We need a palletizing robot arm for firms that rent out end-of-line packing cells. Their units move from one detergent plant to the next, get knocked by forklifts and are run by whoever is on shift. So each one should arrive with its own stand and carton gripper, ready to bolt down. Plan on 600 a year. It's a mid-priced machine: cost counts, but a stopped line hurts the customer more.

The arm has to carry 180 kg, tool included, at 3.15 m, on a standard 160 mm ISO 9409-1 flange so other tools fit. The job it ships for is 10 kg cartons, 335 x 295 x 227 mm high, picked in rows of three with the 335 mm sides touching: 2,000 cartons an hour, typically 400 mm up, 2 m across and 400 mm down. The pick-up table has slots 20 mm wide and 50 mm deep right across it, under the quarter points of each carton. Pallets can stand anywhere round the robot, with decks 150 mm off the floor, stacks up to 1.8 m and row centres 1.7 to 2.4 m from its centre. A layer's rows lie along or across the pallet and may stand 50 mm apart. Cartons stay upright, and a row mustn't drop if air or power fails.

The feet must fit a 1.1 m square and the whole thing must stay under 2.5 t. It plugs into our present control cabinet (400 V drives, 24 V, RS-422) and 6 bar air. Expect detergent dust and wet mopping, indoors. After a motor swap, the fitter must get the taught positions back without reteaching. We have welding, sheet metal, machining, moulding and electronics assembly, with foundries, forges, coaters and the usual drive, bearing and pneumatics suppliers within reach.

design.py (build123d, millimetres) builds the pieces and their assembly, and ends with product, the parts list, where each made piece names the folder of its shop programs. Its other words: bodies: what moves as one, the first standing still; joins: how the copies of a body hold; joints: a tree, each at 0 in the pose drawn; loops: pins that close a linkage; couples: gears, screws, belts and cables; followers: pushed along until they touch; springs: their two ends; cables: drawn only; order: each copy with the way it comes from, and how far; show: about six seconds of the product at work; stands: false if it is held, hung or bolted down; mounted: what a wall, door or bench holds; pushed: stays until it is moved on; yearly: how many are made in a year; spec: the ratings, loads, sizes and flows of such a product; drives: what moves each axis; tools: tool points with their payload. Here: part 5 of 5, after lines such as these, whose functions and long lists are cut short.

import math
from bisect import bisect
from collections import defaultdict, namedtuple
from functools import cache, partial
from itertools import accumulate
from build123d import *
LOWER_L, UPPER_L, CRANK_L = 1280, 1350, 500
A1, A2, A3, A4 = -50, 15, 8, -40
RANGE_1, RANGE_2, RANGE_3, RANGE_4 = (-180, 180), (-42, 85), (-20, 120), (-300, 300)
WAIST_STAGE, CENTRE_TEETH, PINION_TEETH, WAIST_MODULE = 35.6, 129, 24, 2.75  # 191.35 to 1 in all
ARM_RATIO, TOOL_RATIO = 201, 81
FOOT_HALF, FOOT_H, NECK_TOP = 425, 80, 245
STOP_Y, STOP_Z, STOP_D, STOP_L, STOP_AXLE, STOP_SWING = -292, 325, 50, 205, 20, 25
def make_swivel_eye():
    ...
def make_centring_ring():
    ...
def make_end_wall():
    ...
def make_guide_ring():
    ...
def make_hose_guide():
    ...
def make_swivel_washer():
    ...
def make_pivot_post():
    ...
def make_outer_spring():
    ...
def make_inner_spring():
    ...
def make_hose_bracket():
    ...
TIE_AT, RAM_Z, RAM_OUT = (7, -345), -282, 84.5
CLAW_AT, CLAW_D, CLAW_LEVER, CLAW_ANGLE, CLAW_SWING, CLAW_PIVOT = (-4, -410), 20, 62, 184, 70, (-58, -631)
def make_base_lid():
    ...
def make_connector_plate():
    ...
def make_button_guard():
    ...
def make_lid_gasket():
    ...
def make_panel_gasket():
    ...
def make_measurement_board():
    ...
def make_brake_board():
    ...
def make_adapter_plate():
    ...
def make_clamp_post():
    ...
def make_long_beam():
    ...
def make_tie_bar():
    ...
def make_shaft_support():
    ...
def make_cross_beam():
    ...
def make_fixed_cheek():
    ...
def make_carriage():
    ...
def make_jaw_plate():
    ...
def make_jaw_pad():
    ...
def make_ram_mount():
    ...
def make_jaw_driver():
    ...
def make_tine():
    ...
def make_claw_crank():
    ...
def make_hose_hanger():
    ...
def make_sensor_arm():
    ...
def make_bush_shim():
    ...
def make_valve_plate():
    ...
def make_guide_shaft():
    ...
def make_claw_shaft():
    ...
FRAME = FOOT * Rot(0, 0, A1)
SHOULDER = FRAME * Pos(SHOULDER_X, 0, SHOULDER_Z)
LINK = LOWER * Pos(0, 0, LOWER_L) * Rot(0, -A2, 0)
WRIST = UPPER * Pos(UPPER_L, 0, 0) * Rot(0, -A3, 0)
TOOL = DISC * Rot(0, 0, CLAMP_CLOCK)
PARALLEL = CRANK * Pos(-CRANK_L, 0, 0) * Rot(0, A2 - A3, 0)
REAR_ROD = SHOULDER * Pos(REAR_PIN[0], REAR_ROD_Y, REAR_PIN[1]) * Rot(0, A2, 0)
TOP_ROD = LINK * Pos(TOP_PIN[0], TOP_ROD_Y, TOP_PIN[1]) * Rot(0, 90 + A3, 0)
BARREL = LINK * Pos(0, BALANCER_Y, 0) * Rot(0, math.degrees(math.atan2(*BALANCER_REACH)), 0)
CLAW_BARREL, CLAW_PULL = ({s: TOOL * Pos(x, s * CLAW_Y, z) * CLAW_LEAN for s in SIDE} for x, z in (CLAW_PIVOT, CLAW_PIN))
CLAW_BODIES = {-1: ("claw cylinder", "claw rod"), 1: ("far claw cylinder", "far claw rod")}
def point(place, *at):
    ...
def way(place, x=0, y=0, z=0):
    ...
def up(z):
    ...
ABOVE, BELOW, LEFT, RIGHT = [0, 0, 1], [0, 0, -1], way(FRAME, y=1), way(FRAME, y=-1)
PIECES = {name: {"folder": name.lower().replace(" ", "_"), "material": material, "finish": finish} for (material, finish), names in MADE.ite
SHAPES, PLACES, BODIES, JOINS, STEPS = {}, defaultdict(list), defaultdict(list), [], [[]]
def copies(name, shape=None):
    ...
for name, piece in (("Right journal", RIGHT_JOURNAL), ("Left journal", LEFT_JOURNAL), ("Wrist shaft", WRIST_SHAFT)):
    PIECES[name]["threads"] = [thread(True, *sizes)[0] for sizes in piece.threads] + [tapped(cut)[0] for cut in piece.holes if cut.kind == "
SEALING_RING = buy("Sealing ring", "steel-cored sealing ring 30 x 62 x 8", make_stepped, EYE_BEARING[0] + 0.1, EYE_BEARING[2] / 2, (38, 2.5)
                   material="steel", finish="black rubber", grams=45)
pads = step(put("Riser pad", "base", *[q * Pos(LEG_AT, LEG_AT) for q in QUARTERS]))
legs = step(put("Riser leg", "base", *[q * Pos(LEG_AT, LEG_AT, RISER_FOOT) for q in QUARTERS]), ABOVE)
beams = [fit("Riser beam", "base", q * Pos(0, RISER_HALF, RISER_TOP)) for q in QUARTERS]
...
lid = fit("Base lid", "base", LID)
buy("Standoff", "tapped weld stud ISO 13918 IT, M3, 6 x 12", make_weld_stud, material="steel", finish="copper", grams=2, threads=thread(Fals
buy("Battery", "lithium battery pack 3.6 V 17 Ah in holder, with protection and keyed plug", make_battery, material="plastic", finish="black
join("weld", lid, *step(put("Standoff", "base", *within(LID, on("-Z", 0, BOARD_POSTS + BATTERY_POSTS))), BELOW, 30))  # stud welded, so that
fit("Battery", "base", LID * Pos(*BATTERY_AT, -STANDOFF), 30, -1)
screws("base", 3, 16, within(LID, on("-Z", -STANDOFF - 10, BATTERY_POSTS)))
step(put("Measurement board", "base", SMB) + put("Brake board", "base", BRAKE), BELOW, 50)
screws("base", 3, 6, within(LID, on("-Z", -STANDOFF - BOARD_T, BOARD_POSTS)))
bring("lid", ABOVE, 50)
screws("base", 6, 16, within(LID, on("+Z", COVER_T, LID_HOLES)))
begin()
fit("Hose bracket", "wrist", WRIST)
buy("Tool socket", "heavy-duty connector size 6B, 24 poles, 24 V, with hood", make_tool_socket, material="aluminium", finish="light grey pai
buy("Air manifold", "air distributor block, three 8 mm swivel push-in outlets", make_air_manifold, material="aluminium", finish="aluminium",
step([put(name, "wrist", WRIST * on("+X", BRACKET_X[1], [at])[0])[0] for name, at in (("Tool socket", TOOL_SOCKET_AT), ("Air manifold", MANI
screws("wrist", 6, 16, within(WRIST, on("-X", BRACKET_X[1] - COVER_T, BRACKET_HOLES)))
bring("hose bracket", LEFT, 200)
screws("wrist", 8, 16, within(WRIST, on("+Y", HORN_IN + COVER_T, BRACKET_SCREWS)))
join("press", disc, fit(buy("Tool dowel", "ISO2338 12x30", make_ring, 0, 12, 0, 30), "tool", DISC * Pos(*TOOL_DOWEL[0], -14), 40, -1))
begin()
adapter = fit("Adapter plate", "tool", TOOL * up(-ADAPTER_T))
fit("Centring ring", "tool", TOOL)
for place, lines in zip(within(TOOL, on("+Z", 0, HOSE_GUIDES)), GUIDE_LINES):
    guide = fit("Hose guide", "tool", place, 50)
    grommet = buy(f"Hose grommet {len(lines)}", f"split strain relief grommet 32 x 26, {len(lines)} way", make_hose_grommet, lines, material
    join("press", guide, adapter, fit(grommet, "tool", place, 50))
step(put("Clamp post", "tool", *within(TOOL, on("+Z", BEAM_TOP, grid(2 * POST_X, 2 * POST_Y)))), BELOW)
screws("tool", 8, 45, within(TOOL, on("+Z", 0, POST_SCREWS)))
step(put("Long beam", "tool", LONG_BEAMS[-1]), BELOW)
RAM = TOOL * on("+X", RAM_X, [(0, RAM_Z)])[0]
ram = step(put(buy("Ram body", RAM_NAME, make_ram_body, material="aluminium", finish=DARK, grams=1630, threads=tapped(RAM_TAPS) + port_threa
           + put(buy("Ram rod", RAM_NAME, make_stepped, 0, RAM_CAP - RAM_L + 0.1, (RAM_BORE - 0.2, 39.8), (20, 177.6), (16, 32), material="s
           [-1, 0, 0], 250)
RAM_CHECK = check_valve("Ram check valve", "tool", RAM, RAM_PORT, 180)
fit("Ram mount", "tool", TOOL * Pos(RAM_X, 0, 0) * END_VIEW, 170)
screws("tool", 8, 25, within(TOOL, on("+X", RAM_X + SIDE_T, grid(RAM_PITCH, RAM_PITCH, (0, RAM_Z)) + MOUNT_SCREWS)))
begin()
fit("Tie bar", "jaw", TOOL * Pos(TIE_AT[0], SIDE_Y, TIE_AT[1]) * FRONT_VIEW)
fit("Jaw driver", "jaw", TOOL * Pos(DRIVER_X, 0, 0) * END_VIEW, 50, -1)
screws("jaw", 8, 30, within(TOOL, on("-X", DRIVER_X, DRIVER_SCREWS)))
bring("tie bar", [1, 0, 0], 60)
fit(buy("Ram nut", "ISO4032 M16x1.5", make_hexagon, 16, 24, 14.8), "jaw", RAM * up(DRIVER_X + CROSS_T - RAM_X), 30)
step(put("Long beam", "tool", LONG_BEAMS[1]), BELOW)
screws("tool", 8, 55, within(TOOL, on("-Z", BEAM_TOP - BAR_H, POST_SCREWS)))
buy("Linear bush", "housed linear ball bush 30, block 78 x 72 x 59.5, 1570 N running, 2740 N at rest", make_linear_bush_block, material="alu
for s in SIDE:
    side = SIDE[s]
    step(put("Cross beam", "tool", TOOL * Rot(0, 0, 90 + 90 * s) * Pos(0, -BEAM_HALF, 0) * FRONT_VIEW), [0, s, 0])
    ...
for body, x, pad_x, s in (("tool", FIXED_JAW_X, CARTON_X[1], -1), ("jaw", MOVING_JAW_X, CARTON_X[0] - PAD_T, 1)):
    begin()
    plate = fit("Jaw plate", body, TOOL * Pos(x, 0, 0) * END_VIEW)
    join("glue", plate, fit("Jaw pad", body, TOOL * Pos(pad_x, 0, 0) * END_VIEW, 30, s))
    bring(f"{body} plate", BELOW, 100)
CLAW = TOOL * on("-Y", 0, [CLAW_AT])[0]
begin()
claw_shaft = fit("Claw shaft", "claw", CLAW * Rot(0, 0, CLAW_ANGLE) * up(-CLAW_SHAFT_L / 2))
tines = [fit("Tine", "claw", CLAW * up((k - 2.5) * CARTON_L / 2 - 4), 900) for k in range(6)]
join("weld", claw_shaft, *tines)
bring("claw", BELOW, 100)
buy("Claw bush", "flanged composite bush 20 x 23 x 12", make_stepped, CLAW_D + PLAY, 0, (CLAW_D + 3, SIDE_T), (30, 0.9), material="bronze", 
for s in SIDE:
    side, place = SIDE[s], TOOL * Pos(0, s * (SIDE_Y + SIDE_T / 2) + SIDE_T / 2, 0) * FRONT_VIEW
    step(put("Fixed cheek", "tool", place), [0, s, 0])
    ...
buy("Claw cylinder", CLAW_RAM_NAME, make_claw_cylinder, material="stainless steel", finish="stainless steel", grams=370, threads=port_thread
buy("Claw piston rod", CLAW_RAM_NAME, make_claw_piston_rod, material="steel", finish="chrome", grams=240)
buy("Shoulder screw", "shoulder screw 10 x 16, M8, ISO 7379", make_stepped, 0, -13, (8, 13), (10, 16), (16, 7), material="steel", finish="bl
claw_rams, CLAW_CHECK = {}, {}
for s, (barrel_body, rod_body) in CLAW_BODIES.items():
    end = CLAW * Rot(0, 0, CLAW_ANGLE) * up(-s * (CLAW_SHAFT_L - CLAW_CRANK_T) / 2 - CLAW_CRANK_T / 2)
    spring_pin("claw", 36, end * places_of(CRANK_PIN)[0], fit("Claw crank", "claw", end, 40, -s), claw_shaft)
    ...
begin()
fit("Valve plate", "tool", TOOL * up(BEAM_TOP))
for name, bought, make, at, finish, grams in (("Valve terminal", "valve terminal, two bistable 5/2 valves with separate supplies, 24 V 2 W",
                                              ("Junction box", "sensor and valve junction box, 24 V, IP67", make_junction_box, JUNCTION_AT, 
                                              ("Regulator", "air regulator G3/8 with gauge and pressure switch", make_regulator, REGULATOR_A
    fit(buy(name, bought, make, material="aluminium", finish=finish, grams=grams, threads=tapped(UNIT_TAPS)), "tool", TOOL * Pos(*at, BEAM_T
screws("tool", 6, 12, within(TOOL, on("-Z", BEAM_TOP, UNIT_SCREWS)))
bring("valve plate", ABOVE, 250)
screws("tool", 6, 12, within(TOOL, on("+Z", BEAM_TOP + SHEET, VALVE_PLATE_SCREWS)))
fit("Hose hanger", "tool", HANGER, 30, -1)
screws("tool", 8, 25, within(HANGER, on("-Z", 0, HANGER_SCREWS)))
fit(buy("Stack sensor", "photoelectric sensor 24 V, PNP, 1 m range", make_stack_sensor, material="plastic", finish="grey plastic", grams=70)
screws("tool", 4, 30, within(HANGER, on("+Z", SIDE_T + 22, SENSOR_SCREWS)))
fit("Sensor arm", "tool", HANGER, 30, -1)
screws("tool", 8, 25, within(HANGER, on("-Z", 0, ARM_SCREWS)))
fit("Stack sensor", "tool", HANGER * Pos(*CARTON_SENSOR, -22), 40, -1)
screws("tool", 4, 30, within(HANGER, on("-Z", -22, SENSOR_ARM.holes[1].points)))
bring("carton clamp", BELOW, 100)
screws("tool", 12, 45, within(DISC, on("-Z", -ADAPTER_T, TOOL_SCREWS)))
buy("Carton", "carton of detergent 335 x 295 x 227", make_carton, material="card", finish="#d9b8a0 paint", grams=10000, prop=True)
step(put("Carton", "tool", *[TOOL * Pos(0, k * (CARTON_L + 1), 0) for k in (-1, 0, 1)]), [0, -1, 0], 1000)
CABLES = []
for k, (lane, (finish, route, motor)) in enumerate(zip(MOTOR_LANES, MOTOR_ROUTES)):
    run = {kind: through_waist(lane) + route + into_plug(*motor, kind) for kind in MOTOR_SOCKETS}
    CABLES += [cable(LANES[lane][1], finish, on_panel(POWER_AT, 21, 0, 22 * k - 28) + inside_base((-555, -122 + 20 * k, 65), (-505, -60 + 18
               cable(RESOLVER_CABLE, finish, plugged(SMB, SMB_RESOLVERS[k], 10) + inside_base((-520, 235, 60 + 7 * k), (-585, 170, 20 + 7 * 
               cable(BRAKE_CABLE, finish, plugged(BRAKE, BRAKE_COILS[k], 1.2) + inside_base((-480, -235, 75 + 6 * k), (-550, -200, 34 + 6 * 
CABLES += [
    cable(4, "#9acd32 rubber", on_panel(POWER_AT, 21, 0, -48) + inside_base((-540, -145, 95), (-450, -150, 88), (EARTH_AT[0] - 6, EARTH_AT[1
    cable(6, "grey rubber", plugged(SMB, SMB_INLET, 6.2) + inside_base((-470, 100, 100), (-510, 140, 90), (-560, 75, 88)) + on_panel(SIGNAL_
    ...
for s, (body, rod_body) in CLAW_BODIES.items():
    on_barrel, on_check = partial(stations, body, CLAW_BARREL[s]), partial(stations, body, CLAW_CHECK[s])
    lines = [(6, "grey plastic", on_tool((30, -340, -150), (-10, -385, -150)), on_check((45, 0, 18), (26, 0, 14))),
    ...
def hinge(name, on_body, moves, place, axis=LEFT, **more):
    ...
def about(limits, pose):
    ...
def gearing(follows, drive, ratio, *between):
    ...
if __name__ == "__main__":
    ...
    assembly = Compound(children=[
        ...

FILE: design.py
        *copies("Outer spring", make_outer_spring()),  # Outer spring
        *copies("Inner spring", make_inner_spring()),  # Inner spring
        *copies("End wall", make_end_wall()),  # End wall
        *copies("Guide ring", make_guide_ring()),  # Guide ring
        *copies("Retaining ring"),  # Retaining ring
        *copies("Swivel eye", make_swivel_eye()),  # Swivel eye
        *copies("Swivel bearing"),  # Swivel bearing
        *copies("Swivel washer", make_swivel_washer()),  # Swivel washer
        *copies("Screw M16x35"),  # Screw M16x35
        *copies("Grease nipple"),  # Grease nipple
        *copies("Panel gasket", make_panel_gasket()),  # Panel gasket
        *copies("Spacer ring"),  # Spacer ring
        *copies("Connector plate", make_connector_plate()),  # Connector plate
        *copies("Power socket"),  # Power socket
        *copies("Signal socket"),  # Signal socket
        *copies("User socket"),  # User socket
        *copies("Screw M4x10"),  # Screw M4x10
        *copies("Brake button"),  # Brake button
        *copies("Panel nut"),  # Panel nut
        *copies("Button guard", make_button_guard()),  # Button guard
        *copies("Screw M4x20"),  # Screw M4x20
        *copies("Air inlet"),  # Air inlet
        *copies("Air inlet nut"),  # Air inlet nut
        *copies("Screw M6x16"),  # Screw M6x16
        *copies("Earth lug"),  # Earth lug
        *copies("Screw M6x12"),  # Screw M6x12
        *copies("Lid gasket", make_lid_gasket()),  # Lid gasket
        *copies("Base lid", make_base_lid()),  # Base lid
        *copies("Standoff"),  # Standoff
        *copies("Battery"),  # Battery
        *copies("Screw M3x16"),  # Screw M3x16
        *copies("Measurement board", make_measurement_board()),  # Measurement board
        *copies("Brake board", make_brake_board()),  # Brake board
        *copies("Screw M3x6"),  # Screw M3x6
        *copies("Hose bracket", make_hose_bracket()),  # Hose bracket
        *copies("Tool socket"),  # Tool socket
        *copies("Air manifold"),  # Air manifold
        *copies("Tool dowel"),  # Tool dowel
        *copies("Adapter plate", make_adapter_plate()),  # Adapter plate
        *copies("Centring ring", make_centring_ring()),  # Centring ring
        *copies("Hose guide", make_hose_guide()),  # Hose guide
        *copies("Hose grommet 3"),  # Hose grommet 3
        *copies("Hose grommet 1"),  # Hose grommet 1
        *copies("Clamp post", make_clamp_post()),  # Clamp post
        *copies("Long beam", make_long_beam()),  # Long beam
        *copies("Ram body"),  # Ram body
        *copies("Ram rod"),  # Ram rod
        *copies("Ram check valve"),  # Ram check valve
        *copies("Ram mount", make_ram_mount()),  # Ram mount
        *copies("Screw M8x25"),  # Screw M8x25
        *copies("Tie bar", make_tie_bar()),  # Tie bar
        *copies("Jaw driver", make_jaw_driver()),  # Jaw driver
        *copies("Ram nut"),  # Ram nut
        *copies("Screw M8x55"),  # Screw M8x55
        *copies("Cross beam", make_cross_beam()),  # Cross beam
        *copies("Countersunk screw M8x30"),  # Countersunk screw M8x30
        *copies("Shaft support", make_shaft_support()),  # Shaft support
        *copies("Screw M8x80"),  # Screw M8x80
        *copies("Linear bush"),  # Linear bush
        *copies("Guide shaft", make_guide_shaft()),  # Guide shaft
        *copies("Shaft collar 30"),  # Shaft collar 30
        *copies("Bush shim", make_bush_shim()),  # Bush shim
        *copies("Jaw plate", make_jaw_plate()),  # Jaw plate
        *copies("Jaw pad", make_jaw_pad()),  # Jaw pad
        *copies("Claw shaft", make_claw_shaft()),  # Claw shaft
        *copies("Tine", make_tine()),  # Tine
        *copies("Fixed cheek", make_fixed_cheek()),  # Fixed cheek
        *copies("Screw M8x90"),  # Screw M8x90
        *copies("Carriage", make_carriage()),  # Carriage
        *copies("Claw bush"),  # Claw bush
        *copies("Claw crank", make_claw_crank()),  # Claw crank
        *copies("Spring pin 36"),  # Spring pin 36
        *copies("Pivot post", make_pivot_post()),  # Pivot post
        *copies("Claw cylinder"),  # Claw cylinder
        *copies("Claw piston rod"),  # Claw piston rod
        *copies("Claw check valve"),  # Claw check valve
        *copies("Shoulder screw"),  # Shoulder screw
        *copies("Valve plate", make_valve_plate()),  # Valve plate
        *copies("Valve terminal"),  # Valve terminal
        *copies("Junction box"),  # Junction box
        *copies("Regulator"),  # Regulator
        *copies("Hose hanger", make_hose_hanger()),  # Hose hanger
        *copies("Stack sensor"),  # Stack sensor
        *copies("Screw M4x30"),  # Screw M4x30
        *copies("Sensor arm", make_sensor_arm()),  # Sensor arm
        *copies("Screw M12x45"),  # Screw M12x45
        *copies("Carton"),  # Carton
    ])

product = {
    "name": "Four-axis palletizing robot with carton clamp",
    "yearly": 600,
    "pieces": PIECES,

    "bodies": dict(BODIES),
    "joins": JOINS,
    "joints": [
        hinge("axis 1", "base", "frame", FRAME * up(NECK_TOP), ABOVE, range=about(RANGE_1, A1)),
        hinge("axis 2", "frame", "lower arm", SHOULDER, range=about(RANGE_2, A2), after={"axis 3": 23 - A3, "axis 4": 180 + A1}),
        hinge("axis 3", "frame", "parallel arm", SHOULDER, range=about(RANGE_3, A3), after={"axis 1": -A1, "axis 2": 50 - A2, "axis 4": 180 + A1}),
        hinge("elbow", "lower arm", "upper arm", LINK),
        hinge("parallel rod", "parallel arm", "parallel rod", PARALLEL),
        hinge("link", "lower arm", "link", LINK * Pos(0, -235, 0)),
        hinge("lower rod", "frame", "lower rod", REAR_ROD),
        hinge("upper rod", "link", "upper rod", TOP_ROD),
        hinge("wrist", "upper arm", "wrist", WRIST),
        hinge("axis 4", "wrist", "tool", TOOL_SEAT, ABOVE, range=about(RANGE_4, A4)),
        hinge("balancer", "lower arm", "balancer", BARREL),
        # The rod may also turn on its swivel bearing
        {**hinge("balancer rod", "balancer", "balancer rod", SPRING_SEAT, way(BARREL, z=-1), range=[-15, 290]), "type": "slide"},
        hinge("stop pin", "frame", "stop pin", STOP, range=[-STOP_SWING, STOP_SWING]),
        hinge("centre gear", "frame", "centre gear", FRAME * up(NECK_TOP + 100), ABOVE),
        hinge("waist rotor", "frame", "waist rotor", WAIST_MOTOR, ABOVE),
        hinge("shoulder rotor", "frame", "shoulder rotor", ARM_MOTORS[1]),
        hinge("crank rotor", "frame", "crank rotor", ARM_MOTORS[-1]),
        hinge("tool rotor", "wrist", "tool rotor", WRIST_MOTOR, ABOVE),
        # The jaw's travel ends on the cartons; empty, the cylinder closes 15 further
        {**hinge("jaw", "tool", "jaw", RAM, [-1, 0, 0], range=[0, RAM_OUT]), "type": "slide"},
        hinge("claw", "jaw", "claw", CLAW, [0, 1, 0], range=[0, CLAW_SWING]),
        *[joint for s, (barrel, rod) in CLAW_BODIES.items() for joint in (
            hinge(barrel, "jaw", barrel, CLAW_BARREL[s], [0, 1, 0]),
            {**hinge(rod, barrel, rod, CLAW_BARREL[s] * up(-120), way(CLAW_BARREL[s], z=-1), range=[-0.5, 63]), "type": "slide"})],
    ],
    "loops": [
        {"between": ["parallel rod", "upper arm"], "at": point(PARALLEL, 0, 0, LOWER_L), "axis": LEFT},
        {"between": ["lower rod", "link"], "at": point(LINK_REAR_EYE), "axis": LEFT},
        {"between": ["upper rod", "wrist"], "at": point(WRIST_EYE), "axis": LEFT},
        {"between": ["balancer rod", "frame"], "at": point(LUG_EYE), "axis": LEFT},
        *[{"between": [rod, "claw"], "at": point(CLAW_PULL[s]), "axis": [0, 1, 0]} for s, (barrel, rod) in CLAW_BODIES.items()],
    ],
    "couples": [
        gearing("centre gear", "axis 1", WAIST_STAGE, centre_gear, "Waist reducer eccentric-1"),
        gearing("waist rotor", "centre gear", -CENTRE_TEETH / PINION_TEETH, waist_drive[2], centre_gear),
        gearing("shoulder rotor", "axis 2", ARM_RATIO, arm_drives["shoulder"][2], "Arm reducer eccentric-1"),
        gearing("crank rotor", "axis 3", ARM_RATIO, arm_drives["crank"][2], "Arm reducer eccentric-4"),
        gearing("tool rotor", "axis 4", TOOL_RATIO, tool_drive[2], "Tool reducer eccentric-1"),
    ],
    "followers": [{"joint": "stop pin", "between": [stop_sleeve, base], "pushed": True}],
    "springs": [{"copy": spring, "from": ["balancer", point(seat)], "to": ["balancer rod", point(seat, 0, 0, length)]} for spring, (name, seat, length) in zip(springs, SPRING_PLACES)],
    # Torques are the lower of the reducer's rating and motor x ratio x 0.85. The main motor's 30 N m are 14.5 kPa on its air gap, 100 across
    # and 132 long. It gives them for good from rest to 1750 rpm (52 degrees a second on axes 2 and 3), and 5.5 kW from there on; "speed" is the
    # top speed, reached for moments. With 180 kg the levelling rods take the wrist's moment, so axis 3 holds
    # 3.7 kN m at most; of up to 7.9 kN m on axis 2 the balancer leaves 2.95 at most. A cycle of 400 up, 2000 across and 400 down, 1000
    # times an hour, asks about 4.3 kN m RMS of each at a mean 900 rpm or less, and 9.5 at its peak. Thermistors guard the windings.
    # The claw works at 6 bar, the jaw at 5.8: with a friction of 0.5 the pads hold twice the cartons' weight in a full swing and lift.
    "drives": [
        {"joint": "axis 1", "by": waist_drive[:2], "rated": 3136, "peak": 7840, "speed": 130, "brake": True},
        {"joint": "axis 2", "by": arm_drives["shoulder"][:2], "rated": 5100, "peak": 12800, "speed": 130, "brake": True},
        {"joint": "axis 3", "by": arm_drives["crank"][:2], "rated": 5100, "peak": 12800, "speed": 130, "brake": True},
        {"joint": "axis 4", "by": tool_drive[:2], "rated": 412, "peak": 1030, "speed": 300, "brake": True},
        {"joint": "jaw", "by": ram, "rated": 1540, "peak": 1800, "speed": 300},
        {"joint": "claw", "by": claw_rams[-1], "rated": 44, "peak": 51, "speed": 240},  # both cylinders, at the shut end
    ],
    "tools": [{"on": disc, "at": point(TOOL), "payload_kg": 180}],  # at the flange: the clamp counts toward it
    "cables": CABLES,
    "order": STEPS[0],
    "show": [
        {"move": {"axis 1": 95, "axis 2": -10, "axis 3": -10, "axis 4": -5}, "seconds": 1.4},
        {"move": {"axis 1": 140, "axis 2": 35, "axis 3": 35, "axis 4": -50}, "seconds": 1.1},
        {"move": {"claw": CLAW_SWING}, "seconds": 0.5},
        {"move": {"axis 2": 42, "axis 3": 42}, "seconds": 0.5},
        {"move": {"jaw": 60}, "seconds": 0.4},
        {"move": {"axis 1": 60, "axis 2": -15, "axis 3": 0, "axis 4": 30}, "seconds": 1.3},
        {"move": {"axis 1": 0, "axis 2": 0, "axis 3": 0, "axis 4": 0}, "seconds": 1.0},
        {"move": {"claw": 0, "jaw": 0}, "seconds": 0.5},
    ],
    "stands": False,
    "mounted": pads,
    "spec": {"grams": 2155000, "volts": 400, "watts": 3000},  # 1650 kg of robot, and an estimated 395 kg of riser, 80 kg of clamp and 30 kg of cartons
}
